Car plants and other assembly works move pallets between stations many times an hour. Forklifts need wide aisles and a driver. These buyers, and the integrators who equip their halls, want a low battery-driven transport vehicle from a catalogue. It carries a pallet table, drives under a pallet on a stand, lifts it, turns it to any heading and takes it away without a driver, finding its way by codes on the floor.

With the table taken off, the same vehicle must run under the buyer's own trolleys and read a code on their underside. Halls are indoors, with smooth floors that are dusty and sometimes mopped. People walk there, so ISO 3691-4 applies.

The maker is a medium-sized vehicle builder with fabrication, machining, painting and assembly, and the usual outside suppliers of castings, forgings, mouldings, rubber, gears, springs, drives and electronics.

| Need | Target or limit |
|---|---|
| Volume | 600 a year |
| Payload | 1,000 kg |
| Load's centre | up to 140 mm off the middle, 900 mm above the floor |
| Lift | 60 mm, within 4 s |
| Quarter turn of the load | within 4 s |
| Speed, empty | at least 1.5 m/s |
| Stop from full speed, loaded | within 2 m |
| Battery | 48 V; 8 h a charge, recharged within 2.5 h |
| Buyer's charger | 30 A; two contacts 34 mm apart, one above the other, centred 124 mm above the floor |
| Pallet stands | underside at 450 mm, 1,100 mm between legs |
| Trolleys | 300 mm clear height, 950 mm clear width |
| Length; turning circle | 1,300 mm; 1,600 mm |
| Floor | dips to 8 mm; at least 20 mm ground clearance |
| Own mass | at most 350 kg |
| Factory cost | at most 9,000 US dollars |

# The design

## What the load does

I budget 271 kg for the vehicle with its table, so 1,271 kg rolls. About 120 kg of frame, turntable and table rises with the payload: 1,120 × 9.81 = 11 kN. For margin I size with the load's centre 160 mm off the middle and 1,000 mm up.

The stop sets the grip. From 1.8 m/s at 1.2 m/s², the vehicle needs 1.8² / 2.4 = 1.35 m and a force of 1,271 × 1.2 = 1.53 kN. At a friction of 0.5, the driven wheels must carry 3.05 kN.

## Three choices that set the layout

| Question | Option | At the brief's limits | Result |
|---|---|---|---|
| Grip | Drive wheels pressed down by springs alone | 3.05 kN at all times, but the empty vehicle weighs only 2.66 kN and would leave its castors | no |
| | Rockers, each with a drive wheel and a front castor | grip rises with the load | chosen |
| Lift | Four ball screws tied by a belt | four screws, nuts and thrust bearings to buy; the load hangs on a brake | no |
| | Two crankshafts with four links | one motor; both ends of the stroke are dead centres | chosen |
| Turning | Centre post with outer rollers | the post stands where the upper camera must look | no |
| | Slewing ring | open middle; takes the tilting moment | chosen |

The cost aim decides the lift. It also decides the structure: at 600 a year, laser-cut plate welded together needs no casting tools.

## Keeping the driven wheels on the floor

Each rocker swings 2° each way on a 20 mm pin. The drive wheel is 280 mm behind the pin and the castor's swivel axis 155 mm ahead, so the wheel moves 280 × sin 2° = 9.8 mm.

Driving forwards, the castors trail by 30 mm. With a centred load the pivots then carry 12.5 × 420 / 700 = 7.5 kN, and the wheels take 125 / 405 of it, 2.3 kN. A 6 mm wire spring, compressed from 102 to 86 mm, gives 94 × 16 = 1.5 kN at 70 mm from the pin. That adds 1.5 × 70 / 405 = 0.26 kN to each wheel, for 2.8 kN in all. It is a little short of 3.05 kN, so the stop needs a friction of 1.53 / 2.8 = 0.55, and more with the load aft: 140 mm takes 9.81 × 140 / 700 × 125 / 405 = 0.6 kN off the wheels.

The wheels are 210 mm across. A stop takes at most 1,525 × 0.105 / 2 = 80 N m each. The 750 W servo and 16:1 reducer give 36 N m rated and 108 peak, and the reducer is rated at 130. The worst castor is estimated at 5.1 kN, against 600 kg (5.9 kN) at 7 km/h.

Without a gusset, a sideways skid is estimated to put 292 MPa into the weld at the rocker's pivot tube, 261 mm ahead of the axle, and S355 yields at 355 MPa. A 12 mm gusset therefore ties the cheek to the tube over the next 61 mm. Where it ends, 200 mm from the axle, the cheek bends with 292 × 200 / 261 = 224 MPa. The joint must still be tested.

## Lifting 11 kN within 60 mm

A throw of 30 mm gives the stroke; the links are 90 mm long. The greatest lever is 31.6 mm, so the cranks need 11 × 31.6 = 348 N m. The drive gives 400 rated and 700 peak. At its output the 100:1 reducer sees 348 × 17 / 48 = 123 N m of its 230.

The pinion drives the front crank gear directly and the rear one through an idler. The cranks therefore turn against each other and, with a centred load, their side forces cancel.

A centred load puts 2.75 kN on each link; 160 mm toward a corner makes it 5.8 kN. The crankshaft then bends with 5,800 × 50 / 1,534 = 189 MPa at its 25 mm journal, reversing at every lift, against an estimated fatigue limit of 217 MPa. I therefore use heat-treated 42CrMo4 with ground fillets. Involute splines carry the cranks, with one tooth missing so that each goes on in one position only.

Four 25 mm rods guide the lift frame. They and the aluminium cheeks stand on two sills that are machined after the chassis is welded, so nothing in the lift needs shimming.

## Turning the pallet

A 1 m square load has 1,000 × 2 / 12 + 1,000 × 0.14² = 186 kg m². The 400 W servo, through 40:1 and 110 / 17 teeth, gives 200 N m, or 1.07 rad/s². A quarter turn at 60°/s takes 1.5 + 1.0 = 2.5 s. The reducer passes 200 × 17 / 110 = 31 N m of its 40. The motor stays on the lift frame, so the turntable needs no slip ring.

## Fitting two heights

The pad's top is 265 mm high, under the trolleys' 300. The table raises this to 428 mm, so it enters 22 mm below a pallet and lifts it 38 mm clear of its stand. The table is bolted on, its frame made of 40 mm square tube.

## Materials and processes

| Pieces | Material | Process, and what it asks |
|---|---|---|
| Chassis plates, rockers, lift frame, pad ribs and spider | S355 | laser cut, mostly welded; seats machined afterwards |
| Skirts, splash walls | S235 | laser cut, then bent |
| Table frame | S235 | sawn tube, welded |
| Lift cheeks | aluminium 6061-T6 | milled, each with its seats in one set-up |
| Gears, pins | 16MnCr5 | turned, case hardened, ground; gears hobbed |
| Links, lugs, crank discs | C45 | cut or turned, then reamed |
| Wheel hubs; treads | cast iron; polyurethane | sand cast and turned; cast on, keyed in blind holes |
| Covers | ABS | vacuum formed with 1° draft; cheaper tools than injection moulds of this size |
| Stop cups, lenses, funnel | PC, PC, ABS | injection moulded |
| Camera bridge, electronics tray, lift shroud, apron | aluminium 5052-H32 | laser cut and bent |

Motors, reducers, slewing ring, castors, battery, servo drives, scanner, cameras, bumpers and switches are bought.

## Power, leads and people

A shift that is a third loaded, a third empty and a third standing averages (380 + 110) / 3 + 70 = 233 W, or 1,870 Wh in 8 h. The 50 Ah lithium iron phosphate pack gives 2,160 usable. Both wheels at peak draw 94 A, under the 100 A fuse.

Leads pass the plates in grommets, and clips keep them 30 mm from the gears. Loops reach the rockers and the lift frame. The leads to the wheels' servo drives pass under the rockers and stay out of the lift bay.

A laser scanner guards the front and air-filled bumpers both ends. Four stop buttons sit at the corners.

With the lift up, open rear corners would leave gaps 75 mm long, through which a hand could reach the gears. The apron therefore runs round both corners and meets the shroud on the sides, and the deck comes within about 8 mm of it. Lights and a sounder warn while the lift moves.

## Building and opening it

The chassis is welded, machined and coated. The lift gear is built on the bench, its cranks timed by two rigging pins, and set on dowels. Then come guides, lift frame, rockers, electronics, pad and table, and last the battery and covers.

The covers slide off endwise after two nose screws each; the scanner comes off before the front one. The battery leaves at the rear once the rear cover and the charging bracket are off. The lift motor comes out upward, after table top, pad lid and camera bridge.

## Check against the brief

None of the changes called for below is in the model that follows, and each holds up its release.

| Target | Verdict |
|---|---|
| 600 a year | the processes suit it; whether the maker's welding, machining and assembly hours allow it isn't shown and must be worked out |
| 1,000 kg, 140 mm off, 900 mm high | at 160 and 1,000 mm the links hold with 5,800 / (19 × 15) = 20 MPa and, on a flat floor, the castors with 5.1 of 5.9 kN, the crankshafts with too little margin. In a stop the tail stays down: about the pivots 9,810 × 0.12 + 2,660 × 0.28 = 1,920 N m hold against at most 1,271 × 1.2 × 1.0 = 1,530. The whole is to be tested |
| Lift 60 mm in 4 s | met: 60 mm, 180 / 63 = 2.9 s |
| Quarter turn in 4 s | met by calculation: 2.5 s |
| 1.5 m/s | met: 1.8 m/s |
| Stop in 2 m | 1.35 m plus reaction where the floor grips; to be tested with the load aft and on a mopped floor. Aft, 2.2 kN at a friction of 0.5 gives 1.8² × 1,271 / (2 × 1,100) = 1.87 m before reaction, which leaves 0.13 / 1.8 = 0.07 s to react: missed. So the safety controller must hold the loaded speed to what those tests stop in 2 m, and needs a safe signal that there is a load, which it lacks |
| 48 V, 8 h | met by calculation: 1,870 of 2,160 Wh |
| Recharge in 2.5 h | 50 / 30 = 1.7 h at full current; end of charge to be tested |
| Charger's contacts | met: 34 mm apart, centred at 124 mm |
| Stands | met: 428 mm down, 488 up, 1,000 wide, or 1,010 with the table turned a quarter |
| Trolleys | met with the pad lengthwise: 265 mm high, 860 wide; missed with it crosswise, at 980 wide, so it must be turned back before entering |
| Length, turning circle | met: 1,180 mm; 1,414 over the table's corners |
| Dips, clearance | clearance met: 25 mm; dips missed: the drive wheels have 9.8 mm of travel, but the rear castors have none and one may hang over a dip: to be tested. They need sprung seats that drop 8 mm from stops at today's height, as sinking ones would leave 25 − 8 = 17 mm clear; empty, the table's rear edge then rises 8 × 780 / 700 = 9 mm of the 22 free. The room for them, the lean and the other castor's load over a dip must still be calculated |
| 350 kg | met: 271 kg is budgeted, and the pieces as drawn add up to about 308 kg, which would add 3% to the rolling mass |
| Code under trolleys | view is open with the table off; to be tested |
| Codes on the floor; dust, mopping | the lower camera looks through a pane in the floor plate; reading past dirt, and how dry the electronics stay, aren't shown and must be tested |
| ISO 3691-4 | to be assessed, after two changes. The scanner's window lies 192 to 226 mm up, so its beam may pass over the standard's 200 mm lying test body: scanner and front deck must come lower. Lowering closes the gap between pad and decks, at the rear from 85 to 25 mm, which can crush a hand: it needs a guard or sensing edge all round. Whether the bumper's 12 mm air chamber covers a reversing stop, 0.15² / 2.4 = 9 mm plus reaction, must be worked out |
| 9,000 dollars | not costed; the single lift motor, welded plate and formed covers serve it, but bought units, materials and hours must be added up before release |

Trade-offs I accept:

- With the table on, its closed top and middle joist block the upper camera.
- There is no scanner at the rear, so reversing is held to 0.15 m/s.

Weak spot that must change:
- The crankshafts have the least fatigue margin in the lift: 217 / 189 = 1.15 at the journals, too little under a tonne. The 22.4 mm waists beside them, drilled for the end screws, see more: 5,800 × 36 / 1,060 = 197 MPa, before those screws' tension. Journals and splines must grow from 25 to 30 mm, for 5,800 × 50 / 2,651 = 109 MPa at the journals, and the waists with them, with larger bearings and a thicker shaft between them; the wall left beside the crank pin, and the wider end cap's room at the pin's collar, have to be checked.

design.py (build123d, millimetres) builds the pieces and their assembly, and ends with product, the parts list, where each made piece names the folder of its shop programs. Its other words: bodies: what moves as one, the first standing still; joins: how the copies of a body hold; joints: a tree, each at 0 in the pose drawn; stops: copies that meet at the end of a range; loops: pins that close a linkage; couples: gears, screws, belts and cables; rolls: how it runs on the floor; springs: their two ends; cables: drawn only; order: each copy with the way it comes from, and how far; show: about six seconds of the product at work; along: threaded on before the wire is fixed; carries: the load of its use; yearly: how many are made in a year; spec: the ratings, loads, sizes and flows of such a product; drives: what moves each axis; tools: tool points with their payload. Part 1 of 5:

FILE: design.py
"""One-tonne under-ride AGV with lift, turntable and pallet table. The front is at -y, its left side at +x."""

import functools
from math import acos, asin, cos, degrees, pi, radians, sin, tan

from build123d import *


SIDES = (1, -1)  # left, right
ENDS = (-1, 1)  # front, rear
CORNERS = [(side, end) for end in ENDS for side in SIDES]
UP, DOWN, ACROSS, AFT = Vector(0, 0, 1), Vector(0, 0, -1), Vector(1, 0, 0), Vector(0, 1, 0)
STANDING = (Align.CENTER, Align.CENTER, Align.MIN)
HANGING = (Align.CENTER, Align.CENTER, Align.MAX)
PITCH = {3: 0.5, 4: 0.7, 5: 0.8, 6: 1, 8: 1.25, 10: 1.5}
CLEAR = {3: 3.4, 4: 4.5, 5: 5.5, 6: 6.6, 8: 9, 10: 11}
LEAD_IN = 0.5
SUNK_HEAD = 2.24  # ISO 10642, in screw diameters
PRESS, RUN, SLIP = 0.04, 0.05, 0.02  # on or off the shaft


def way(angle):
    return Vector(cos(radians(angle)), sin(radians(angle)))


def circle_of(radius, count, start=0):
    return [tuple(way(start + 360 * k / count) * radius)[:2] for k in range(count)]


def grid(x, y):
    return [(side * x, end * y) for side, end in CORNERS]


# Plan of the body: a bowed nose, a short straight, a facet and the side
HALF_W, HALF_L = 415, 575
NOSE_R, NOSE_ANGLE, NOSE_LEAD, FACET_ANGLE, CREASE_R = 1280, 11.5, 40, 44, 12
CREASE_ANGLE = FACET_ANGLE - NOSE_ANGLE
NOSE_END = Vector(0, HALF_L - NOSE_R) + way(90 - NOSE_ANGLE) * NOSE_R
CREASE = NOSE_END + way(-NOSE_ANGLE) * NOSE_LEAD
FACET_L = (HALF_W - CREASE.X) / cos(radians(FACET_ANGLE))
SHOULDER_Y = (CREASE + way(-FACET_ANGLE) * FACET_L).Y

# Covers
HEM_Z, FRONT_DECK, REAR_DECK, EDGE_R, SEAM = 71, 190, 226, 6, 1.5
COVER_WALL, COVER_DRAFT = 3, 1  # draft for the hollow tool
RAMP_TOP, RAMP_FOOT, RAMP_R = 40, 125, 20
ARCH_R = 117
HATCH = [(247, 211), (141, 272)]  # corners of the opening for the lift
HATCH_R, ROUTED_R, COLLAR_START = 12, 7, 50
NOTCH_W, NOTCH_Y, NOTCH_Z = 112, 474, 146  # for the scanner
WELL_W, WELL_L, WELL_Y, WELL_DEPTH, WELL_SLOPE = 220, 110, 385, 12, 20
SCREEN_CUT, SCREEN_BOLTS = (118, 66), grid(66, 32)
PORT_CUT_W, PORT_CUT_Z = 92, 189  # behind the funnel's plate
POSTS = [(192, 290), (200, 525)]  # a cover rests on the inner ones and is screwed to the outer, which the table leaves free
POST_D, POST_THREAD, COVER_HOLE = 14, 12, 6
SEAM_BOLT, SEAM_SLOT, BOBBIN = (282, 18), 10, (9, 18, COVER_WALL + 0.3, 1.5)  # a bobbin: its neck and flange, across and high

# Corner panels; along the facet from the crease
LIGHT_Z, BUTTON_Z, PANEL_Z = 61, 96, (46, 119.5)
PANEL_T, PANEL_LEAD, PANEL_L, PANEL_GAP = 3, 28, 161, 1.5
LENS_SPAN, LENS_H, LENS_T, LENS_PEGS = (-17, 158), 18, 3.5, (21, 143)
PANEL_STUDS, LIGHT_POSTS, LIGHT_SLOT = (12, 152), (30, 134), (88, 9)
LIGHT_BOARD = (116, 16)
STOP_AT, BUTTONS_AT, ISOLATOR_AT = 125, (22, 66), 58
CUP_FLANGE, CUP_BODY, CUP_DEPTH, CUP_WALL = (58, 42), (52, 36), 11, 2
STOP_D, BUTTON_D, ISOLATOR_D, LAMP_D = 16, 19, 22, 16
NOTCHES = {STOP_D: (1.7, 1.8), ISOLATOR_D: (3.2, 2.1)}  # IEC 60947-5-1, against turning: wide, deep

# Chassis
FLOOR_Z, FLOOR_T, PLATE_T = 25, 6, 8
DECK = FLOOR_Z + FLOOR_T
WEB_TOP, WING_TOP, WING_SILL, LAP_PLAY = 141, 86, DECK + 18, 0.2
RIB_X, RIB_NOSE_Y, RIB_END_Y, RIB_EAR = 243, -345, 430, (35, 200)
BULKHEAD_Y, BULKHEAD_T = 258, 6
DUCT_X, DUCT_Z, DUCT_D, DUCT_BORE = 224, 118, 30, 24  # cable ways in the bulkheads
WAY_XS, WAY_Z = (42, 0, -42), 118  # cable ways into the lift bay
WHEEL_WAY = (295, -320, 56)  # a wheel's leads pass the rib at this y and the bulkhead's wing at this x, under the rocker
CORNER_WAY = (-480, 138)  # y and z of the cable way in a splash wall
RIB_SLOT, RIB_SLOTS, RIB_SLOT_Z = (120, 50), (-170, 0, 170), 86
CLIP_RISE, CLIP_YS, TAIL_CLIP = 22, (-305, -90, 90), (385, 148)  # the last clip lifts the bundle over the rear castor
CLIP_SCREWS = [(y, z - CLIP_RISE) for y, z in (*[(y, DUCT_Z) for y in CLIP_YS], TAIL_CLIP)]
CORNER_CLIP, CORNER_CLIPS_AT, CORNER_CLIP_Z = (12, 16, 14), (12, 88), 114  # bore, rise and stand-off; along the facet
WHEEL_BAY = [(356, 90), (420, 134)]
FLOOR_WINDOW_D, FLOOR_PANE_D = 80, 100
SPLASH_X, SPLASH_T, SPLASH_TOP, SPLASH_BEND = 172, 2, 160, 60
SKIRT_IN, SKIRT_T, SKIRT_TOP, SKIRT_END = 4, 2.5, 76, 130
SKIRT_NOTCH, SKIRT_NOTCH_Z, HOSE_HOLE = (20, 144), 48, 8
BUMPER_OUT, BUMPER_H, BUMPER_END = 15, 20, 145
BRACKET_T, ANGLE_T, SEAM_BRACKET_W, SEAM_BRACKET_Z, SEAM_SCREW_Z = 3, 5, 60, 172, 186

# Wheels and rockers
AXLE_Z = 105
WHEEL_X, WHEEL_W, RIM_R, RIM_IN_R, TREAD_EDGE = 364, 50, 97, 89, 5
HUB_X, HUB_WEB, HUB_FACE, HUB_BOSS_R, HUB_PILOT, HUB_DRAFT = 385, 10, 26, 12, 32, 3
HUB_BOLTS = circle_of(28, 8)
RIM_KEY, RIM_KEY_ROWS, RIM_KEY_COUNT = (6, 3), (-10, 16), 8  # blind holes in the rim that the tread fills
CAP_R, CAP_T, CAP_THREAD = 91, 2, (8, 12)
ROCKER_X, ROCKER_T, ROCKER_SWING = 345, 12, 2  # the swing gives the wheel 10 each way
GUSSET_END = -200  # toward the wheel
PIVOT_Y, PIVOT_Z, PIVOT_TUBE_D, PIVOT_LUG_X, PIVOT_LUG_T = -280, 110, 38, 359, 10
PIN_D, BUSH_D, PIN_NECK, PIN_HEAD, PIN_MOUTH = 20, 23, 14, 5, 23
KEEPER, KEEPER_BOLTS = (44, 18, 4), [(-14, 17), (14, 17)]  # from the pin's axis
MOTOR_TILT, WHEEL_RATIO = 10, 16
WHEEL_SPIGOT, WHEEL_REDUCER_BOLTS, WHEEL_INPUT = 90, circle_of(57.5, 4, 45), (107, -48)
CASTOR_X, FRONT_CASTOR_Y, REAR_CASTOR_Y, CASTOR_WELL = 260, -435, 390, 166
CASTOR_H, CASTOR_D, CASTOR_W, CASTOR_TRAIL, CASTOR_HEAD, CASTOR_PLATE = 105, 80, 30, 30, 78, (86, 9)
CASTOR_SPOTS = [(side * CASTOR_X, y) for y in (FRONT_CASTOR_Y, REAR_CASTOR_Y) for side in SIDES]
CASTOR_BOLTS, CASTOR_SEAT, TUB_D, TUB_WALL = grid(32, 32), 90, 168, 3
ARM_TOP, CASTOR_WEB_X, CASTOR_WEB_TOP = CASTOR_H + ROCKER_T, 262, 157
SPRING_AT, SPRING_D, SPRING_WIRE, SPRING_COILS, SPRING_FREE = (318, -350), 32, 6, 8, 102
SPRING_L, SPRING_HOLE, SPRING_CAP, SPRING_CAP_BOLTS = ARM_TOP - DECK, 36, (36, 70, 6), [(0, -27), (0, 27)]
PEG_D, PEG_H, PEG_SHANK = 19, 10, (10, 5.5)
BUFFER_X, BUFFER_YS, BUFFER_SIZE = 351, (-360, 112), 20

# Lift
MODULE, GEAR_TEETH, PINION_TEETH, BACKLASH, GEAR_W = 3, 48, 17, 0.15, 28
THROW, LINK_L, LINK_R, LINK_T, CRANK_Z, LIFT_RATIO = 30, 90, 21, 15, 110, 100
STROKE = 2 * THROW
CRANK_Y = MODULE * (GEAR_TEETH * 2 + PINION_TEETH) / 2
PINION_Y = -CRANK_Y + MODULE * (GEAR_TEETH + PINION_TEETH) / 2
IDLER_Y = CRANK_Y - MODULE * GEAR_TEETH
CHEEK_X, CHEEK_T, CHEEK_END, CHEEK_FOOT, CHEEK_TOP, CHEEK_BOLT_YS = 135, 20, 252, 24, 168, (224, 241)
SILL_YS, SILL_WAIST, SILL_T, SILL_PILOT = (186, 256), (62, 226), 7, (30, 5)
SILL_TOP = DECK + SILL_T
DOWEL, DOWEL_Y, DOWEL_IN = (6, 16), 205, 6
MOTOR_WINDOW = (-116, 90, 62, 152)  # in the sensor cheek: from y, to y, from z, to z
CRANK_BEARING, IDLER_BEARING = (25, 52, 15, 33.6), (25, 47, 12, 32)  # 6205 and 6005: bore, outside, width, inner ring
CRANK_SEAT_D, IDLER_SEAT_D = CRANK_BEARING[1] - 0.02, IDLER_BEARING[1] - 0.02  # N7
AXLE_FLANGE, AXLE_SPIGOT, AXLE_BOLTS = (78, 10), 40, circle_of(30, 6, 30)
RIG_R, RIG_D = 50, 8  # rigging holes in the crank gears and their cheek, in line at bottom dead centre
SHAFT_D, BOSS_D, BOSS_H, SINK_D, SINK_DEPTH, DISC_R = 30, 31, 3, 31, 5.5, 54
SHOULDER_R = 1  # ISO 582: the least corner of a 6205, and so the largest fillet under it
CHEEK_OUT = CHEEK_X + CHEEK_T
GEAR_X = CHEEK_OUT + BOSS_H
SHAFT_SHOULDER, SHAFT_END = CHEEK_OUT - CRANK_BEARING[2], GEAR_X + GEAR_W - SINK_DEPTH - 0.5
SPLINE_MODULE, SPLINE_TEETH, SPLINE_ANGLE, SPLINE_PLAY = 0.6, 40, 25, 0.05  # an involute spline drives each crank and centres it by the flanks
SPLINE_ROOT_D, SPLINE_BORE, BROACH_D = [SPLINE_MODULE * (SPLINE_TEETH + k) for k in (-2.5, -2, 2)]
SPLINE_L, INDEX_W = 18.5, 2  # the index slot takes one tooth off the shaft
WAIST_D, WAIST_R, HOB_R, WAIST_BORE = 22.4, 2, 20, 26  # the hob runs out in a waist between spline and journal
WAIST_X = SHAFT_END - SPLINE_L
END_CAP = (30, 8)
END_THREAD, LUG_THREADS = (10, 20), ((5, 10), (8, 18))
COLLAR_D, COLLAR_H, CLIP_GROOVE = 26, 4, (19, 1.3)  # DIN 471
LINK_X = GEAR_X + GEAR_W + COLLAR_H
LIFT_PIN_Z = CRANK_Z - THROW + LINK_L
LIFT_SPIGOT, LIFT_REDUCER_BOLTS, LIFT_REDUCER_L, LIFT_SHAFT = 90, circle_of(57.5, 4, 45), 110, (25, 8, 3.3)
SENSOR_R, SENSOR_D, SENSOR_L, SENSOR_GAP, FLAG_D = 42, 12, 60, 1, 14
LUG_X, LUG, LUG_BOLT = 207, (64, 60, 20), 22
FRAME_Z, FRAME_T, FRAME_CORNERS, FRAME_HOLE_R = 200, 11, [(237, 205), (138, 262)], 165
OVERTRAVEL = 1  # the cranks' dead centres end the stroke; horns and end caps lie so far beyond
GUIDES, GUIDE_BOLTS = grid(100, 222), circle_of(25.5, 4, 45)
ROD_D, GUIDE_FLANGE_D, GUIDE_FLANGE_T, GUIDE_HUB_D, FOOT_H = 25, 64, 10, 38, 40
SLEEVE_Z, SLEEVE_SEAT_Z, SLEEVE_SPIGOT, GUIDE_BUSH = 107, 170, 5, (25, 28, 25)
ROD_TOP = SLEEVE_SEAT_Z + STROKE + OVERTRAVEL
GUARD_X, GUARD_L, GUARD_TOP, GUARD_FOOT_L, GUARD_FEET = 197, 224, 192, 80, [(214, -28), (214, 28)]
APRON_Z = 157
SHROUD_T, SHROUD_END, SHROUD_SIDE_BOLT, SHROUD_END_BOLT, SHROUD_THREAD = 2, 160, 110, 50, (4, 9)

# Turntable
RING_PILOT, RING_PLAY = 2, 0.1  # the recesses that centre the slewing ring
RING_Z = FRAME_Z + FRAME_T - RING_PILOT
RING_R, RING_RACE_R, RING_H, RING_STEP, RING_TEETH, TURN_RATIO = 225, 197, 30, 6, 110, 40
RING_BOLTS, PAD_BOLTS = circle_of(212, 16, 11.25), circle_of(182, 24, 7.5)
TURN_ANGLE = 41 * 360 / RING_TEETH
TURN_AT = way(TURN_ANGLE) * (MODULE * (RING_TEETH - PINION_TEETH) / 2)
TURN_SPIGOT, TURN_BOLTS, TURN_INPUT, TURN_SHAFT = 40, circle_of(28, 4, 45), (58, -60), (14, 5, 2.3)
TURN_PINION_Z, TURN_PINION_W = 14, 25
HOME_R, HOME_ANGLE, HOME_TAB = 152, 220, 14
HOME_AT = way(HOME_ANGLE) * HOME_R
RING_TOP = RING_Z + RING_STEP + RING_H
SPIDER_Z, SPIDER_T = RING_TOP - RING_PILOT, 8
PAD_Z = SPIDER_Z + SPIDER_T
PAD_W, PAD_L, PAD_R, PAD_RIB_T, PAD_SKIN_T, PAD_EYE = 800, 980, 150, 12, 2, 110
PAD_LID_R = 197
LID_SCREWS, LID_THREAD, PANE_D, PANE_T = circle_of(183, 4), (3, 7), 134, 2
PAD_RIM, PAD_HUB, PAD_SPOKE, PAD_SPOKES = 14, (165, 218), (1200, 104, 16), (0, 52, 90, 128)  # a spoke: length, width in the middle and at the tips
SPIDER_R, SPIDER_ARM = 212, (720, 84, 24)
JIG_HOLES = grid(*tuple(way(PAD_SPOKES[1]) * 240)[:2])  # they pin ribs and spider together for welding and milling
PAD_TOP = PAD_Z + PAD_RIB_T + PAD_SKIN_T

# Table
TUBE, TUBE_WALL, TUBE_R, TABLE, TABLE_POST, TOP_T = 40, 3, 4, 1000, 80, 3
RAIL_X, BEAM_Y = (PAD_W + 2 - TUBE) / 2, (TABLE - TUBE) / 2
JOIST_XS, RIVET_NUT = (240, 0, -240), (6, 7, 10.5, 4.5)  # M4: body, head, length, thread
BAR_L, TAB_L, BAR_H, BAR_T, BAR_DROP = 520, 55, 45, 5, 12
TABLE_BOLT_YS, ACCESS_D, TOP_SCREW_YS = (-290, -70, 70, 290), 18, (-400, 0, 400)
UPPER_Z = PAD_TOP + TUBE + TABLE_POST
TABLE_Z = UPPER_Z + TUBE + TOP_T

# Servo motors: frame, length with brake and encoder, spigot, bolt circle, shaft and its length
BIG_SERVO, SMALL_SERVO = (80, 150, 70, 90, 19, 35), (60, 135, 50, 70, 14, 30)
SERVO_FLANGE, SERVO_PLUG = 10, (13, -18)

# Scanner and charging port
SCANNER_Y, SCANNER_Z, SCANNER_BASE, SCANNER_H, SCANNER_BOLTS = -523, 150, (102, 90, 38), 88, [(-40, -32), (40, -32)]
PORT_PLATE, PORT_Z, PORT_MOUTH, PORT_SLOT, PORT_DEPTH, PORT_WALL, LAMP_RISE = (106, 126), 124, (84, 80), (32, 66), 32, 2.2, 53
PORT_PLATE_RISE = HEM_Z + PORT_PLATE[1] / 2 - PORT_Z
BLOCK, BLOCK_Y, CONTACT_D, CONTACT_L, CONTACT_PITCH, CONTACT_SUNK, CONTACT_MOUTH = (50, 110, 25), 515, 24, 14, 34, 5, 3
BLOCK_DROP, BLOCK_BOLTS, BLOCK_SINK, CONTACT_THREAD = 11, [(-14, -56), (14, -56)], (10, 6), 12  # from the port's middle
PORT_BRACKET_TOP, PORT_FEET = 84, [(-15, 548), (15, 548)]  # the steel ends well below the live parts

# Electrics
BRIDGE, BRIDGE_L, CAMERA_BOLTS = (110, 112), 40, [(26, 12), (-26, -12)]
SCANNER_STAND, STAND_Y, STAND_L = (NOTCH_W - 2, SCANNER_Z - DECK), -519, 86
TRAY, TRAY_Y, TRAY_L, HAT_FOOT = (132, 22), -387, 336, 22
BOARD, BOARD_T, BOARD_X, BOARD_BOLTS, BOARD_POST = (96, 120), 1.6, 118, grid(43, 50), 10
POWER_BOARD, POWER_X, POWER_BOLTS = (130, 120), -102, [*grid(59, 50), (-3, -32)]
COMPUTER, COMPUTER_X, COMPUTER_BOLTS = (90, 88, 36), 16, [(-30, -50), (30, 50)]
DRIVE, DRIVE_BOLTS = (72, 78, 34), [(-28, -45), (28, 45)]
DRIVE_X, DRIVE_Z, WHEEL_DRIVE_AT = 130, 88, (297, -135)  # lift and turntable on the bulkhead, the wheels' on the floor beside their motors
CONTACTOR, CONTACTOR_AT, RELAY, RELAY_AT, UNIT_BOLTS = (44, 48, 56), (-122, -515), (84, 48, 70), (126, -515), [(-14, -31), (14, 31)]
SOUNDER_AT, SMALL_BOLTS, EAR_T = (24, -520), [(0, -24), (0, 24)], 3
SWITCH_SPOTS, NIPPLE = [((-30, -520), 180), ((110, 535), 90)], (9, 21, 7)  # place and angle of the bumpers' monitors; the tip of a hose nipple
BATTERY, BATTERY_Y, BATTERY_BOLTS, BATTERY_EAR = (340, 226, 160), 385, [(-55, 123), (55, 123)], 4
TONGUE_X, TONGUE = 100, (30, 13)  # the battery's two tongues hook under the rear bulkhead
BOARD_Z = DECK + TRAY[1] - BRACKET_T + BOARD_POST

# Plugs on the boards, as (x, y, angle)
PLUG_PITCH, JST_H, XT60_H, XT60_PITCH, STUD_H = 15, 7, 10, 7.2, 16


def plug_row(names, centre, angle, pitch=PLUG_PITCH):
    return {name: (*tuple(Vector(centre) + way(angle) * pitch * (k - (len(names) - 1) / 2))[:2], angle) for k, name in enumerate(names)}


CONTROLLER_PLUGS = {
    **plug_row(("rear left light", "lamp", "battery", "screen", "drives"), (40, 0), 90),
    **plug_row(("lift down", "lift up", "home"), (0, 52), 0),
    **plug_row(("start", "front right light", "supply", "computer", "rear right light"), (-40, 0), 90),
    **plug_row(("sounder", "relay", "front left light"), (0, -52), 0),
}
HEAVY_DRIVES = ("right wheel", "left wheel", "lift")
POWER_STUDS = {
    **plug_row(("battery minus", "from contactor", "to contactor", "battery plus"), (-21.5, -47), 0, 17),
    **plug_row([f"{name} plus" for name in HEAVY_DRIVES], (-36, 12), 0, 18),
    **plug_row([f"{name} minus" for name in HEAVY_DRIVES], (-36, 30), 0, 18),
}
TURNTABLE_PLUG = (-2, 21, 270)
POWER_PLUGS = plug_row(("right wheel", "left wheel", "lift", "turntable", "relay", "controller", "computer"), (4, 53), 0)
LIGHT_PLUG = (42, 0, 0)


# ---------------------------------------------------------------- sketches and cutters

def outline(*corners):
    """A polygon; a corner given as (x, y, r) is rounded."""
    with BuildSketch() as sketch:
        Polygon(*[c[:2] for c in corners], align=None)
        for x, y, r in (c for c in corners if len(c) == 3):
            fillet(sketch.vertices().sort_by_distance((x, y, 0))[0], r)
    face = sketch.face()
    return face if face.normal_at().Z > 0 else -face


def both_sides(*corners):
    """The corners of one half, followed by their mirror image."""
    return [*corners, *[(-c[0], *c[1:]) for c in reversed(corners)]]


def half_section(*corners):
    """The half section of a round piece, as (diameter, z); a corner given as (diameter, z, c) is chamfered."""
    with BuildSketch(Plane.XZ) as sketch:
        Polygon(*[(c[0] / 2, c[1]) for c in corners], align=None)
        for d, z, size in (c for c in corners if len(c) == 3):
            chamfer(sketch.vertices().sort_by_distance((d / 2, z, 0))[0], size)
    return sketch.sketch


def tap_drill(d):
    return round(d - PITCH[d] + 0.01, 1)


def drill_depth(d, depth):
    return depth + 3 * PITCH[d]


def blind_thread(d, depth):
    """A tapped hole down from z = 0, with the drilled room under it."""
    core, bottom = tap_drill(d), drill_depth(d, depth)
    with BuildPart() as hole:
        revolve(half_section((0, 0), (d, 0), (d, -depth), (core, -depth), (core, -bottom), (0, -bottom - 0.3 * core)), Axis.Z)
    return hole.part


def blind_seat(d, depth, point=0):
    """A hole with a lead-in, down from z = 0; point: of the drill, in diameters."""
    with BuildPart() as hole:
        revolve(half_section((0, 0), (d + 2 * LEAD_IN, 0), (d, -LEAD_IN), (d, -depth), (0, -depth - point * d)), Axis.Z)
    return hole.part


def teeth(count, tip, root, backlash, module=MODULE, angle=20):
    """An involute wheel with a tooth on +x."""
    pitch = module * count / 2
    base = pitch * cos(radians(angle))
    involute = lambda r: tan(acos(min(base / r, 1))) - acos(min(base / r, 1))
    half = lambda r: degrees((pi * module / 2 - backlash) / (2 * pitch) + involute(pitch) - involute(r))
    start, step = max(base, root), 360 / count
    with BuildLine() as tooth:
        for side in SIDES:
            ThreePointArc(*[way(side * half(r)) * r for r in (start, 0.6 * start + 0.4 * tip, tip)])
            if start > root:
                Line(way(side * half(start)) * root, way(side * half(start)) * start)
        ThreePointArc(*[way(a * half(tip)) * tip for a in (-1, 0, 1)])
        ThreePointArc(*[way(a) * root for a in (half(start), step / 2, step - half(start))])
    return Face(Wire([edge.rotate(Axis.Z, k * step) for k in range(count) for edge in tooth.edges()]))


def spur(count):
    return teeth(count, MODULE * (count / 2 + 1), MODULE * (count / 2 - 1.25), BACKLASH)


def keyway(bore, width, depth):
    return outline((0, -width / 2), (bore / 2 + depth, -width / 2), (bore / 2 + depth, width / 2), (0, width / 2))


def plan_corners(inset):
    nose = NOSE_END - way(90 - NOSE_ANGLE) * inset
    crease = nose + way(-NOSE_ANGLE) * (NOSE_LEAD - inset * tan(radians(CREASE_ANGLE / 2)))
    return nose, crease, Vector(HALF_W - inset, SHOULDER_Y - inset * tan(radians(45 - FACET_ANGLE / 2)))


def plan(inset, start):
    """One end of the body from above, so far inside the covers' hem, from y = start."""
    nose, crease, shoulder = plan_corners(inset)
    side = [nose, crease, shoulder, Vector(shoulder.X, start)]
    other = [Vector(-p.X, p.Y) for p in reversed(side)]
    with BuildSketch() as sketch:
        with BuildLine():
            ThreePointArc(nose, (0, HALF_L - inset), other[-1])
            Polyline(*reversed(side + other))
        make_face()
        fillet([v for v in sketch.vertices() if v.Y > start + 1 and abs(v.X) > nose.X + 1], CREASE_R - inset)
    face = sketch.face()
    return face if face.normal_at().Z > 0 else -face


def corner_band(outer, inner, lead, length):
    """A strip round the crease between two insets: x along the facet, y outward."""
    back, inward = way(180 + CREASE_ANGLE), way(270 + CREASE_ANGLE)
    side = lambda inset: [tuple(back * lead + inward * inset)[:2], (inset * tan(radians(CREASE_ANGLE / 2)), -inset, CREASE_R - inset), (length, -inset)]
    return outline(*side(inner), *reversed(side(outer)))


def hat(width, height):
    """The section of a bridge bent from sheet, with a foot turned out at each side."""
    t, x = BRACKET_T, width / 2
    half = [(x - t, height - t, t), (x - t, 0, 2 * t), (x + HAT_FOOT, 0), (x + HAT_FOOT, t), (x, t, t), (x, height, 2 * t)]
    return Plane.XZ * outline(*both_sides(*half))


def hat_feet(width, y):
    return grid(width / 2 + HAT_FOOT - 8, y)


BRIDGE_FEET, STAND_FEET, TRAY_FEET = hat_feet(BRIDGE[0], 12), hat_feet(SCANNER_STAND[0], 25), [(y, x) for x, y in hat_feet(TRAY[0], 84)]


def moved(points, x, y):
    return [(u + x, v + y) for u, v in points]


def seat(origin, z=UP, x=None):
    return Location(Plane(origin, z_dir=z, x_dir=x or (AFT if abs(Vector(z).X) > 0.99 else ACROSS)))


def corner_seat(side, end):
    """At a crease, level with the light: x along the facet, z outward."""
    along, out = way(-FACET_ANGLE), way(90 - FACET_ANGLE)
    return seat((side * CREASE.X, end * CREASE.Y, LIGHT_Z), (side * out.X, end * out.Y, 0), (side * along.X, end * along.Y, 0))


def corner_cutter(side, end, span, z_span):
    """The room behind a facet, between two places along it and two heights."""
    ys = [-side * end * (z - LIGHT_Z) for z in z_span]
    return corner_seat(side, end) * Solid.make_box(span[1] - span[0], abs(ys[1] - ys[0]), 20, Plane((span[0], min(ys), -15)))


# ---------------------------------------------------------------- chassis

CHEEK_BOLTS = [p for y in CHEEK_BOLT_YS for p in grid(CHEEK_X + CHEEK_T / 2, y)]
SLEEVE_BOLTS = [p for guide in GUIDES for p in moved(GUIDE_BOLTS, *guide)]
DOWELS = grid(CHEEK_X + CHEEK_T / 2, DOWEL_Y)
STAND_BOLTS = [*BRIDGE_FEET, *GUARD_FEET, *moved(STAND_FEET, 0, STAND_Y), *moved(TRAY_FEET, 0, TRAY_Y)]
UNIT_SCREWS = [*moved(UNIT_BOLTS, *CONTACTOR_AT), *moved(UNIT_BOLTS, *RELAY_AT), *moved(SMALL_BOLTS, *SOUNDER_AT), *[p for spot, angle in SWITCH_SPOTS for p in moved(circle_of(SMALL_BOLTS[1][1], 2, angle + 90), *spot)]]
WHEEL_DRIVE_SPOTS = [(side * WHEEL_DRIVE_AT[0], WHEEL_DRIVE_AT[1]) for side in SIDES]
FLOOR_TAPS = {
    6: [*moved(BATTERY_BOLTS, 0, BATTERY_Y), *[(s * BUFFER_X, y) for s in SIDES for y in BUFFER_YS]],
    5: [*STAND_BOLTS, *PORT_FEET],
    4: [*UNIT_SCREWS, *[p for spot in WHEEL_DRIVE_SPOTS for p in moved(DRIVE_BOLTS, *spot)]],
}
PEG_HOLES = [(side * SPRING_AT[0], SPRING_AT[1]) for side in SIDES]
BULKHEAD_TAPS = [p for side in SIDES for p in moved(DRIVE_BOLTS, side * DRIVE_X, DRIVE_Z)]


def make_floor_plate():
    with BuildPart() as plate:
        with BuildSketch():
            add(plan(SKIRT_IN, 0))
            add(plan(SKIRT_IN, 0), rotation=180)
            (x0, y0), (x1, y1) = WHEEL_BAY
            bay = outline((x0, y0, 10), (x0, -y0, 10), (x1, -y1), (x1, y1))
            for turn in (0, 180):
                add(bay, rotation=turn, mode=Mode.SUBTRACT)
            Circle(FLOOR_WINDOW_D / 2, mode=Mode.SUBTRACT)
            for d, spots in [(CASTOR_WELL, CASTOR_SPOTS[:2]), (TUB_D - 2 * TUB_WALL, CASTOR_SPOTS[2:]), (POST_D + 0.3, [p for post in POSTS for p in grid(*post)]),
                             (PEG_SHANK[0], PEG_HOLES), (24, [SOUNDER_AT]), (8, [*CHEEK_BOLTS, *SLEEVE_BOLTS, *DOWELS]), *FLOOR_TAPS.items()]:
                with Locations(spots):
                    Circle(d / 2, mode=Mode.SUBTRACT)
        extrude(amount=FLOOR_T)
    return plate.part


def make_floor_pane():
    with BuildPart() as pane:
        Cylinder(FLOOR_PANE_D / 2, PANE_T, align=STANDING)
    return pane.part


def rear_only(spots):
    return [p for p in spots if p[1] > 0]


def make_lift_sill():
    """It carries two guides and an end of each cheek; both sills are faced and bored in one set-up of the welded chassis."""
    (inner, outer), (waist_x, waist_y) = SILL_YS, SILL_WAIST
    with BuildPart() as sill:
        extrude(outline(*both_sides((CHEEK_OUT, outer, 4), (CHEEK_OUT, inner, 4), (waist_x, inner, 10), (waist_x, waist_y, 10))), SILL_T)
        with Locations([(*p, SILL_T) for p in rear_only(GUIDES)]):
            add(blind_seat(*SILL_PILOT), mode=Mode.SUBTRACT)
        for d, spots in ((6, CHEEK_BOLTS + SLEEVE_BOLTS), (DOWEL[0], DOWELS)):
            with Locations(rear_only(spots)):
                Hole(d / 2)
    return sill.part


def splash_wall(side):
    """It parts a front castor's well from the electronics, and turns out to the rib's nose, so that the duct lies on its dry side."""
    bow, t, along = NOSE_R - SKIRT_IN - SKIRT_T, SPLASH_T, way(90 - SPLASH_BEND)
    nose = NOSE_R - HALF_L - bow * cos(asin((SPLASH_X + t) / bow))
    wet = Vector(RIB_X, RIB_NOSE_Y + t)
    dry = wet + way(180 - SPLASH_BEND) * t
    face = lambda tip, x, radius: [(side * x, nose), (side * x, tip.Y - (tip.X - x) * along.Y / along.X, radius), (side * tip.X, tip.Y)]
    with BuildPart() as wall:
        extrude(Pos(0, 0, DECK) * outline(*face(wet, SPLASH_X + t, t), *reversed(face(dry, SPLASH_X, 2 * t))), SPLASH_TOP - DECK)
        with Locations(seat((side * SPLASH_X, *CORNER_WAY), ACROSS * -side)):
            Hole(DUCT_D / 2, t)
    return wall.part


def make_left_splash_wall():
    return splash_wall(1)


def make_right_splash_wall():
    return splash_wall(-1)


def wing_slot(top):
    """A rib or lug stands astride the front bulkhead's wing."""
    front, rear = -BULKHEAD_Y - BULKHEAD_T - LAP_PLAY, -BULKHEAD_Y
    return outline((front, 0), (rear, 0), (rear, top + LAP_PLAY), (front, top + LAP_PLAY))


def pin_hole(thickness):
    """A hole for a pivot pin up from z = 0, with a lead-in on both faces."""
    lead = (PIN_MOUTH - PIN_D) / 2
    with BuildPart() as hole:
        revolve(half_section((0, 0), (PIN_MOUTH, 0), (PIN_D, lead), (PIN_D, thickness - lead), (PIN_MOUTH, thickness), (0, thickness)), Axis.Z)
    return hole.part


def make_side_rib():
    seat_top = CASTOR_H + PLATE_T
    ear, ear_top = RIB_EAR
    tub = REAR_CASTOR_Y - TUB_D / 2 * cos(asin(2 * (CASTOR_X - RIB_X - PLATE_T) / TUB_D))
    with BuildPart() as rib:
        with BuildSketch():
            add(outline((RIB_NOSE_Y, DECK), (tub, DECK), (tub, seat_top), (RIB_END_Y, seat_top), (RIB_END_Y, WEB_TOP, 20), (ear + 15, WEB_TOP, 10), (ear, ear_top, 5),
                        (-ear, ear_top, 5), (-ear - 15, WEB_TOP, 10), (RIB_NOSE_Y, WEB_TOP)))
            add(wing_slot(WING_TOP), mode=Mode.SUBTRACT)
            with Locations([(y, RIB_SLOT_Z) for y in RIB_SLOTS]):
                SlotOverall(*RIB_SLOT, mode=Mode.SUBTRACT)
            for d, spots in ((DUCT_D, [WHEEL_WAY[1:]]), (4, CLIP_SCREWS), (5, [(end * SEAM_BOLT[1], SEAM_SCREW_Z) for end in ENDS])):
                with Locations(spots):
                    Circle(d / 2, mode=Mode.SUBTRACT)
        extrude(amount=PLATE_T)
        with Locations((PIVOT_Y, PIVOT_Z)):
            add(pin_hole(PLATE_T), mode=Mode.SUBTRACT)
    return rib.part


def ducts():
    with BuildSketch() as sketch:
        with Locations([(side * DUCT_X, DUCT_Z) for side in SIDES]):
            Circle(DUCT_D / 2)
    return sketch.sketch


def make_front_bulkhead():
    gap = ROCKER_X - 3  # the rocker passes between here and the lug
    lug, toe = PIVOT_LUG_X + PIVOT_LUG_T, PIVOT_LUG_X + 38
    with BuildPart() as bulkhead:
        with BuildSketch():
            add(outline(*both_sides((toe, DECK), (lug + 8, WING_TOP, 5), (lug, WING_TOP), (lug, WING_SILL), (gap, WING_SILL, 3), (gap, WING_TOP, 5), (RIB_X, WING_TOP), (RIB_X, WEB_TOP))))
            add(ducts(), mode=Mode.SUBTRACT)
            with Locations([(x, WAY_Z) for x in WAY_XS] + [(side * WHEEL_WAY[0], WHEEL_WAY[2]) for side in SIDES]):
                Circle(DUCT_D / 2, mode=Mode.SUBTRACT)
            with Locations(BULKHEAD_TAPS):
                Circle(4 / 2, mode=Mode.SUBTRACT)
        extrude(amount=BULKHEAD_T)
    return bulkhead.part


def make_rear_bulkhead():
    with BuildPart() as bulkhead:
        with BuildSketch():
            add(outline(*both_sides((RIB_X, DECK), (RIB_X, WEB_TOP))))
            add(ducts(), mode=Mode.SUBTRACT)
            with Locations([(x, 88) for x in (-70, 70)]):
                SlotOverall(110, 50, mode=Mode.SUBTRACT)
            with Locations([(side * TONGUE_X, DECK) for side in SIDES]):
                Rectangle(TONGUE[0] + 2, 2 * BATTERY_EAR + 1, mode=Mode.SUBTRACT)
        extrude(amount=BULKHEAD_T)
    return bulkhead.part


def make_pivot_lug():
    top = PIVOT_Z + 28
    with BuildPart() as lug:
        with BuildSketch():
            add(outline((PIVOT_Y - 30, DECK), (PIVOT_Y + 50, DECK), (PIVOT_Y + 26, top, 8), (PIVOT_Y - 26, top, 8)))
            add(wing_slot(WING_SILL), mode=Mode.SUBTRACT)
            with Locations(moved(KEEPER_BOLTS, PIVOT_Y, PIVOT_Z)):
                Circle(5 / 2, mode=Mode.SUBTRACT)
        extrude(amount=PIVOT_LUG_T)
        with Locations((PIVOT_Y, PIVOT_Z)):
            add(pin_hole(PIVOT_LUG_T), mode=Mode.SUBTRACT)
    return lug.part


def make_castor_tub():
    """It boxes a rear castor's seat to the floor and the rib, and keeps its spray in."""
    return ring(TUB_D - 2 * TUB_WALL, TUB_D, CASTOR_H - DECK)


def make_castor_seat():
    with BuildPart() as plate:
        with BuildSketch():
            Circle((TUB_D - TUB_WALL) / 2)
            with Locations(CASTOR_BOLTS):
                Circle(CLEAR[8] / 2, mode=Mode.SUBTRACT)
        extrude(amount=PLATE_T)
    return plate.part


HOSE_ANGLE = degrees(asin((NIPPLE[0] - SWITCH_SPOTS[0][0][0]) / NOSE_R))
HOSE_SEAT = seat(Vector(0, HALF_L - NOSE_R, DECK + NIPPLE[2]) + way(90 - HOSE_ANGLE) * NOSE_R, way(90 - HOSE_ANGLE), way(-HOSE_ANGLE))  # the bumper's hose comes in here


def skirt_strip():
    with BuildPart() as skirt:
        with BuildSketch(Plane.XY.offset(DECK)):
            add(plan(SKIRT_IN, SKIRT_END))
            add(plan(SKIRT_IN + SKIRT_T, 0), mode=Mode.SUBTRACT)
        extrude(amount=SKIRT_TOP - DECK)
        for side in SIDES:
            add(corner_cutter(side, 1, SKIRT_NOTCH, (SKIRT_NOTCH_Z, SKIRT_TOP + 1)), mode=Mode.SUBTRACT)
            with Locations([corner_seat(side, 1) * Pos(s, 0) for s in PANEL_STUDS]):
                Hole(CLEAR[5] / 2, 10)
    return skirt.part


def make_skirt():
    with BuildPart() as skirt:
        add(skirt_strip())
        with Locations(HOSE_SEAT):
            Hole(HOSE_HOLE / 2, 10)
    return skirt.part


def cover_post(deck):
    height = deck - COVER_WALL - FLOOR_Z
    with BuildPart() as post:
        Cylinder(POST_D / 2, height, align=STANDING)
        with Locations((0, 0, height)):
            add(blind_thread(5, POST_THREAD), mode=Mode.SUBTRACT)
    return post.part


def make_front_post():
    return cover_post(FRONT_DECK)


def make_rear_post():
    return cover_post(REAR_DECK)


def make_seam_bracket():
    t, top, reach = ANGLE_T, REAR_DECK - COVER_WALL, SEAM_BOLT[0] + 12 - RIB_X - PLATE_T
    with BuildPart() as bracket:
        extrude(Plane.XZ * outline((0, SEAM_BRACKET_Z), (t, SEAM_BRACKET_Z), (t, top - t, t), (reach, top - t), (reach, top), (0, top, 2 * t)), SEAM_BRACKET_W / 2, both=True)
        with Locations([(SEAM_BOLT[0] - RIB_X - PLATE_T, end * SEAM_BOLT[1], top) for end in ENDS]):
            Hole(5 / 2, t)
        with Locations([seat((t, end * SEAM_BOLT[1], SEAM_SCREW_Z), ACROSS) for end in ENDS]):
            Hole(CLEAR[5] / 2, t)
    return bracket.part


def make_cover_bobbin():
    """A cover's slot slides under its flange."""
    neck, flange, high, thick = BOBBIN
    with BuildPart() as bobbin:
        revolve(half_section((CLEAR[5], 0), (neck, 0), (neck, high), (flange, high, 1), (flange, high + thick), (CLEAR[5], high + thick)), Axis.Z)
    return bobbin.part


# ---------------------------------------------------------------- covers, corners and port

def well(wall):
    """The hollow for the screen in the rear deck, grown by a wall."""
    grow, lean = wall * tan(radians(45 - WELL_SLOPE / 2)), tan(radians(WELL_SLOPE))
    with BuildPart() as hollow:
        for rise in (0, WELL_DEPTH + 8):
            out = grow + (rise - WELL_DEPTH) * lean
            with BuildSketch(Plane((0, WELL_Y, REAR_DECK - WELL_DEPTH - wall + rise))):
                RectangleRounded(WELL_W + 2 * out, WELL_L + 2 * out, 16 + out)
        loft(ruled=True)
        fillet(hollow.edges().group_by(Axis.Z)[0], EDGE_R + wall)
    return hollow.part


@functools.cache
def cover_form(deck, wall):
    """The shape that a cover is formed to, or with a wall its room; it runs past the seam and the hem."""
    lean, top = tan(radians(COVER_DRAFT)), REAR_DECK - wall
    with BuildPart() as form:
        loft([Pos(0, 0, z) * plan(wall + (z - HEM_Z) * lean, wall - 40) for z in (HEM_Z - 20 - wall, top)], ruled=True)
        if deck < REAR_DECK:
            shift = wall * tan(radians(Vector(RAMP_FOOT - RAMP_TOP, REAR_DECK - deck).get_angle(ACROSS) / 2))
            step = outline((0, top), (RAMP_TOP - shift, top, RAMP_R - wall), (RAMP_FOOT - shift, deck - wall, RAMP_R + wall), (HALF_L + 5, deck - wall), (HALF_L + 5, top + 5), (0, top + 5))
            extrude(Plane.YZ * step, HALF_W + 5, both=True, mode=Mode.SUBTRACT)
        decks = [e for face in form.faces() if face.normal_at().Z > 0.5 for e in face.edges()]
        fillet([e for e in decks if sum(e.is_same(other) for other in decks) == 1], EDGE_R - wall)
        if deck == REAR_DECK:
            add(well(wall), mode=Mode.SUBTRACT)
            fillet([e for e in form.edges() if abs(e.center().Z - top) < 0.01 and abs(e.center().X) < WELL_W and abs(e.center().Y - WELL_Y) < WELL_L], EDGE_R - wall)
    return form.part


def hatch():
    return outline(*both_sides((HATCH[0][0], -HATCH_R), *[(*p, HATCH_R) for p in HATCH]))


def arch():
    with BuildSketch() as sketch:
        with Locations((0, AXLE_Z)):
            Circle(ARCH_R)
            Rectangle(2 * ARCH_R, AXLE_Z, align=(Align.CENTER, Align.MAX))
    return sketch.sketch


def cover_shell(deck):
    with BuildPart() as cover:
        add(cover_form(deck, 0))
        add(cover_form(deck, COVER_WALL), mode=Mode.SUBTRACT)
        split(bisect_by=Plane.XY.offset(HEM_Z))
        split(bisect_by=Plane.XZ.offset(-SEAM), keep=Keep.BOTTOM)
        for side in SIDES:
            extrude(Plane.YZ.offset(side * HALF_W) * arch(), 20, both=True, mode=Mode.SUBTRACT)
            notch = corner_band(-5, 8, PANEL_LEAD + PANEL_GAP, PANEL_L + PANEL_GAP)
            extrude(corner_seat(side, 1) * (Plane.XZ * notch), PANEL_Z[1] + PANEL_GAP - LIGHT_Z, dir=UP, mode=Mode.SUBTRACT)
            with Locations((side * (HALF_W - SKIRT_IN - 10), SHOULDER_Y, PANEL_Z[1] + PANEL_GAP)):  # the side wall slides past the panel's end
                Box(20, 20, PANEL_Z[1], align=HANGING, mode=Mode.SUBTRACT)
        with BuildSketch():
            add(hatch())
            with Locations([(side * SEAM_BOLT[0], 0) for side in SIDES]):
                SlotCenterToCenter(2 * SEAM_BOLT[1] + 2, SEAM_SLOT, rotation=90)
        extrude(amount=REAR_DECK + 1, mode=Mode.SUBTRACT)
        with Locations([(side * POSTS[1][0], POSTS[1][1], REAR_DECK) for side in SIDES]):
            Hole(COVER_HOLE / 2, REAR_DECK - FRONT_DECK + 5)
    return cover.part


def make_front_cover():
    with BuildPart() as cover:
        add(cover_shell(FRONT_DECK))
        extrude(Pos(0, 0, NOTCH_Z) * outline(*both_sides((NOTCH_W / 2, NOTCH_Y, ROUTED_R), (NOTCH_W / 2, HALF_L + 5))), REAR_DECK, mode=Mode.SUBTRACT)
    return cover.part


def make_hatch_collar():
    """It carries the hatch's edge up from the front deck, so that the raised shroud still dips into it."""
    with BuildPart() as collar:
        with BuildSketch(Plane.XY.offset(FRONT_DECK - COVER_WALL)):
            add(hatch())
            offset(hatch(), -COVER_WALL, mode=Mode.SUBTRACT)
        extrude(amount=REAR_DECK - FRONT_DECK + COVER_WALL)
        split(bisect_by=Plane.XZ.offset(-COLLAR_START), keep=Keep.BOTTOM)
    return collar.part


def make_rear_cover():
    with BuildPart() as cover:
        add(cover_shell(REAR_DECK))
        with BuildSketch(Plane((0, WELL_Y, REAR_DECK))):
            RectangleRounded(*SCREEN_CUT, ROUTED_R)
            with Locations(SCREEN_BOLTS):
                Circle(CLEAR[3] / 2)
        extrude(amount=-2 * WELL_DEPTH, mode=Mode.SUBTRACT)
        with Locations((0, HALF_L, PORT_CUT_Z)):
            Box(PORT_CUT_W, 24, PORT_CUT_Z, align=HANGING, mode=Mode.SUBTRACT)
    return cover.part


STUD_HOLE, STANDOFF_D, CLINCH_HOLE = 4, 4.2, 5.4  # clinch stud M4, standoff M3 and nut M4
PANEL_OUT = SKIRT_IN - PANEL_T


def corner_panel(hand, holes):
    """hand: 1 if y points up. holes: (place along the facet, diameter) in the row of buttons."""
    row = hand * (BUTTON_Z - LIGHT_Z)
    with BuildPart() as panel:
        extrude(Plane.XZ.offset(hand * (LIGHT_Z - PANEL_Z[0])) * corner_band(PANEL_OUT, SKIRT_IN, PANEL_LEAD, PANEL_L), PANEL_Z[1] - PANEL_Z[0], dir=(0, hand, 0))
        with BuildSketch():
            with Locations((sum(LIGHT_POSTS) / 2, 0)):
                SlotOverall(*LIGHT_SLOT)
            with Locations((STOP_AT, row)):
                RectangleRounded(CUP_BODY[0] + 0.5, CUP_BODY[1] + 0.5, 5)
            for d, spots in ((STUD_HOLE, PANEL_STUDS), (STANDOFF_D, LIGHT_POSTS), (3.4, LENS_PEGS)):
                with Locations([(s, 0) for s in spots]):
                    Circle(d / 2)
            for s, d in holes:
                with Locations((s, row)):
                    Circle(d / 2 + 0.15)
                    if d in NOTCHES:
                        add(keyway(d, *NOTCHES[d]))
        extrude(amount=-SKIRT_IN, mode=Mode.SUBTRACT)
    return panel.part


def make_front_left_panel():
    return corner_panel(1, [(s, BUTTON_D) for s in BUTTONS_AT])


def make_front_right_panel():
    return corner_panel(-1, [(BUTTONS_AT[1], BUTTON_D)])


def make_rear_left_panel():
    return corner_panel(-1, [])


def make_rear_right_panel():
    return corner_panel(1, [(ISOLATOR_AT, ISOLATOR_D)])


def make_light_lens():
    start, end = LENS_SPAN
    with BuildPart() as lens:
        with BuildSketch(Plane.XY.offset(-20)):
            with Locations(((start + end) / 2, 0)):
                SlotOverall(end - start + 1, LENS_H + 1)
        extrude(amount=25, taper=1.5)
        extrude(Plane.XZ * corner_band(PANEL_OUT - LENS_T, PANEL_OUT, PANEL_LEAD, PANEL_L), LENS_H, both=True, mode=Mode.INTERSECT)
        front = [e for face in lens.faces() if face.normal_at().Z > 0.5 for e in face.edges()]
        fillet([e for e in front if sum(e.is_same(other) for other in front) == 1], 1.5)
        with Locations([(s, 0, -PANEL_OUT) for s in LENS_PEGS]):
            Cone(1.4, 1.5, PANEL_T - 0.2, align=HANGING)
    return lens.part


def cup_form(wall):
    """The outside of the stop button's cup, or with a wall its hollow; z = 0 is the panel's face."""
    with BuildPart() as form:
        with BuildSketch(Plane.XY.offset(CUP_WALL if wall else 0)):
            RectangleRounded(CUP_BODY[0] - 2 * wall, CUP_BODY[1] - 2 * wall, 5 - wall)
        extrude(amount=-CUP_DEPTH - (CUP_WALL if wall else PANEL_T), taper=1)
        fillet(form.edges().group_by(Axis.Z)[0], 2.5 - wall)
    return form.part


def make_stop_cup():
    with BuildPart() as cup:
        with BuildSketch():
            RectangleRounded(*CUP_FLANGE, 4)
        extrude(amount=CUP_WALL)
        add(cup_form(0))
        add(cup_form(CUP_WALL), mode=Mode.SUBTRACT)
        Hole(STOP_D / 2 + 0.1)
        extrude(keyway(STOP_D, *NOTCHES[STOP_D]), -2 * CUP_DEPTH, mode=Mode.SUBTRACT)
    return cup.part


def funnel_form(wall):
    """The hollow of the charging funnel, or with a wall its outside; z = 0 is the cover's face."""
    with BuildPart() as form:
        for (w, h), z in ((PORT_MOUTH, PORT_WALL), (PORT_SLOT, -PORT_DEPTH)):
            with BuildSketch(Plane.XY.offset(z)):
                RectangleRounded(w + 2.5 * wall, h + 2 * wall, 5 + wall)
        loft(ruled=True)
    return form.part


def cover_face():
    """The rear cover's bow behind the funnel's plate."""
    radius = NOSE_R - (PORT_Z - HEM_Z) * tan(radians(COVER_DRAFT))
    return Solid.make_cylinder(radius, 400, Plane((0, -200, -radius), z_dir=AFT))


def make_charging_funnel():
    with BuildPart() as funnel:
        with BuildSketch(Plane.XY.offset(PORT_WALL)):
            with Locations((0, PORT_PLATE_RISE)):
                RectangleRounded(*PORT_PLATE, 6)
        extrude(amount=-2 * PORT_WALL, taper=-2)
        add(cover_face(), mode=Mode.SUBTRACT)
        add(funnel_form(PORT_WALL))
        add(funnel_form(0), mode=Mode.SUBTRACT)
        with Locations((0, LAMP_RISE)):
            Hole(LAMP_D / 2 + 0.1)
    return funnel.part


CONTACTS = [(0, end * CONTACT_PITCH / 2) for end in ENDS]
STEM_D, STEM_SLOT, STEM_L = 16, (21, 10), BLOCK[2] - CONTACT_SUNK - CONTACT_L  # its flats sit in a slot, and the lug is clamped on it, not on the nylon
STEM_FLATS = STEM_SLOT[1] - 0.2


def make_contact_block():
    with BuildPart() as block:
        with Locations((0, -BLOCK_DROP)):
            Box(*BLOCK, align=STANDING)
        with Locations([(*p, BLOCK[2]) for p in CONTACTS]):
            CounterSinkHole(CONTACT_D / 2, CONTACT_D / 2 + CONTACT_MOUTH, CONTACT_L + CONTACT_SUNK, 90)
        with BuildSketch():
            with Locations(CONTACTS):
                SlotOverall(*STEM_SLOT)
        extrude(amount=STEM_L, mode=Mode.SUBTRACT)
        with Locations([(*p, BLOCK[2]) for p in BLOCK_BOLTS]):
            CounterBoreHole(CLEAR[5] / 2, BLOCK_SINK[0] / 2, BLOCK_SINK[1])
    return block.part


def make_charging_contact():
    with BuildPart() as contact:
        revolve(half_section((0, -STEM_L), (STEM_D, -STEM_L, LEAD_IN), (STEM_D, 0), (CONTACT_D - 0.2, 0, LEAD_IN), (CONTACT_D - 0.2, CONTACT_L, 2), (0, CONTACT_L)), Axis.Z)
        with Locations([(0, side * STEM_FLATS) for side in SIDES]):
            Box(CONTACT_D, STEM_FLATS, STEM_L, align=HANGING, mode=Mode.SUBTRACT)
        with Locations(seat((0, 0, -STEM_L), DOWN)):
            add(blind_thread(6, CONTACT_THREAD), mode=Mode.SUBTRACT)
    return contact.part


def make_port_bracket():
    t, top, toe = ANGLE_T, PORT_BRACKET_TOP, PORT_FEET[0][1] + 9
    with BuildPart() as bracket:
        extrude(Plane.YZ * outline((toe, DECK), (BLOCK_Y - t, DECK, 2.5 * t), (BLOCK_Y - t, top), (BLOCK_Y, top), (BLOCK_Y, DECK + t, 1.5 * t), (toe, DECK + t)), BLOCK[0] / 2, both=True)
        with Locations([(*p, DECK + t) for p in PORT_FEET]):
            Hole(CLEAR[5] / 2, t)
        with Locations([seat((x, BLOCK_Y, PORT_Z + z), AFT) for x, z in BLOCK_BOLTS]):
            Hole(5 / 2, t)
    return bracket.part


# ---------------------------------------------------------------- rockers and wheels

PIVOT_TUBE_X = RIB_X + PLATE_T + 2
PIVOT_TUBE_L = ROCKER_X + ROCKER_T - PIVOT_TUBE_X
PIVOT_PIN_L = PIVOT_LUG_X + PIVOT_LUG_T - RIB_X + 2
LIFT_PIN_L = LUG_X + LUG[2] - LINK_X + 1
ROCKER_BOLTS = moved(circle_of(57.5, 4, 45 + MOTOR_TILT), 0, AXLE_Z)


def make_rocker_cheek():
    nose_z, tail_z = [round(DECK + BUFFER_SIZE + abs(y - PIVOT_Y) * sin(radians(ROCKER_SWING)), 1) for y in BUFFER_YS]  # they land on the buffers
    nose, tail, low, high = BUFFER_YS[0] - 20, BUFFER_YS[1] + 14, AXLE_Z - 61, AXLE_Z + 61
    with BuildPart() as cheek:
        with BuildSketch():
            add(outline((nose, nose_z, 5), (-90, nose_z, 30), (-45, low, 20), (45, low, 20), (75, tail_z, 10), (tail, tail_z, 5), (tail, tail_z + 20, 8), (72, AXLE_Z + 5, 20),
                        (50, high, 14), (-45, high, 20), (-100, PIVOT_Z + 32, 60), (PIVOT_Y - 35, PIVOT_Z + 32, 60), (nose, ARM_TOP + 8, 5)))
            for d, spots in ((WHEEL_SPIGOT, [(0, AXLE_Z)]), (CLEAR[8], ROCKER_BOLTS), (PIVOT_TUBE_D + 0.3, [(PIVOT_Y, PIVOT_Z)])):
                with Locations(spots):
                    Circle(d / 2, mode=Mode.SUBTRACT)
        extrude(amount=ROCKER_T)
    return cheek.part


def make_pivot_tube():
    with BuildPart() as tube:
        revolve(half_section((BUSH_D, 0, LEAD_IN), (PIVOT_TUBE_D, 0), (PIVOT_TUBE_D, PIVOT_TUBE_L), (BUSH_D, PIVOT_TUBE_L, LEAD_IN)), Axis.Z)
    return tube.part


ARM_SPRING = (SPRING_AT[0] - CASTOR_X, SPRING_AT[1] - FRONT_CASTOR_Y)


def make_castor_arm():
    """It is welded to the cheek along its side, and to the pivot tube along its end."""
    w = CASTOR_SEAT / 2
    reach, heel, end = ROCKER_X - CASTOR_X, RIB_X + PLATE_T + 3 - CASTOR_X, PIVOT_Y - FRONT_CASTOR_Y - PIVOT_TUBE_D / 2
    with BuildPart() as arm:
        with BuildSketch():
            add(outline((-w, -w, 13), (w, -w, 13), (w, 8, 20), (reach, 60), (reach, end), (heel, end), (heel, 72, 20), (-w, w, 13)))
            for d, spots in ((CLEAR[8], CASTOR_BOLTS), (SPRING_HOLE, [ARM_SPRING]), (6, moved(SPRING_CAP_BOLTS, *ARM_SPRING))):
                with Locations(spots):
                    Circle(d / 2, mode=Mode.SUBTRACT)
        extrude(amount=ROCKER_T)
    return arm.part
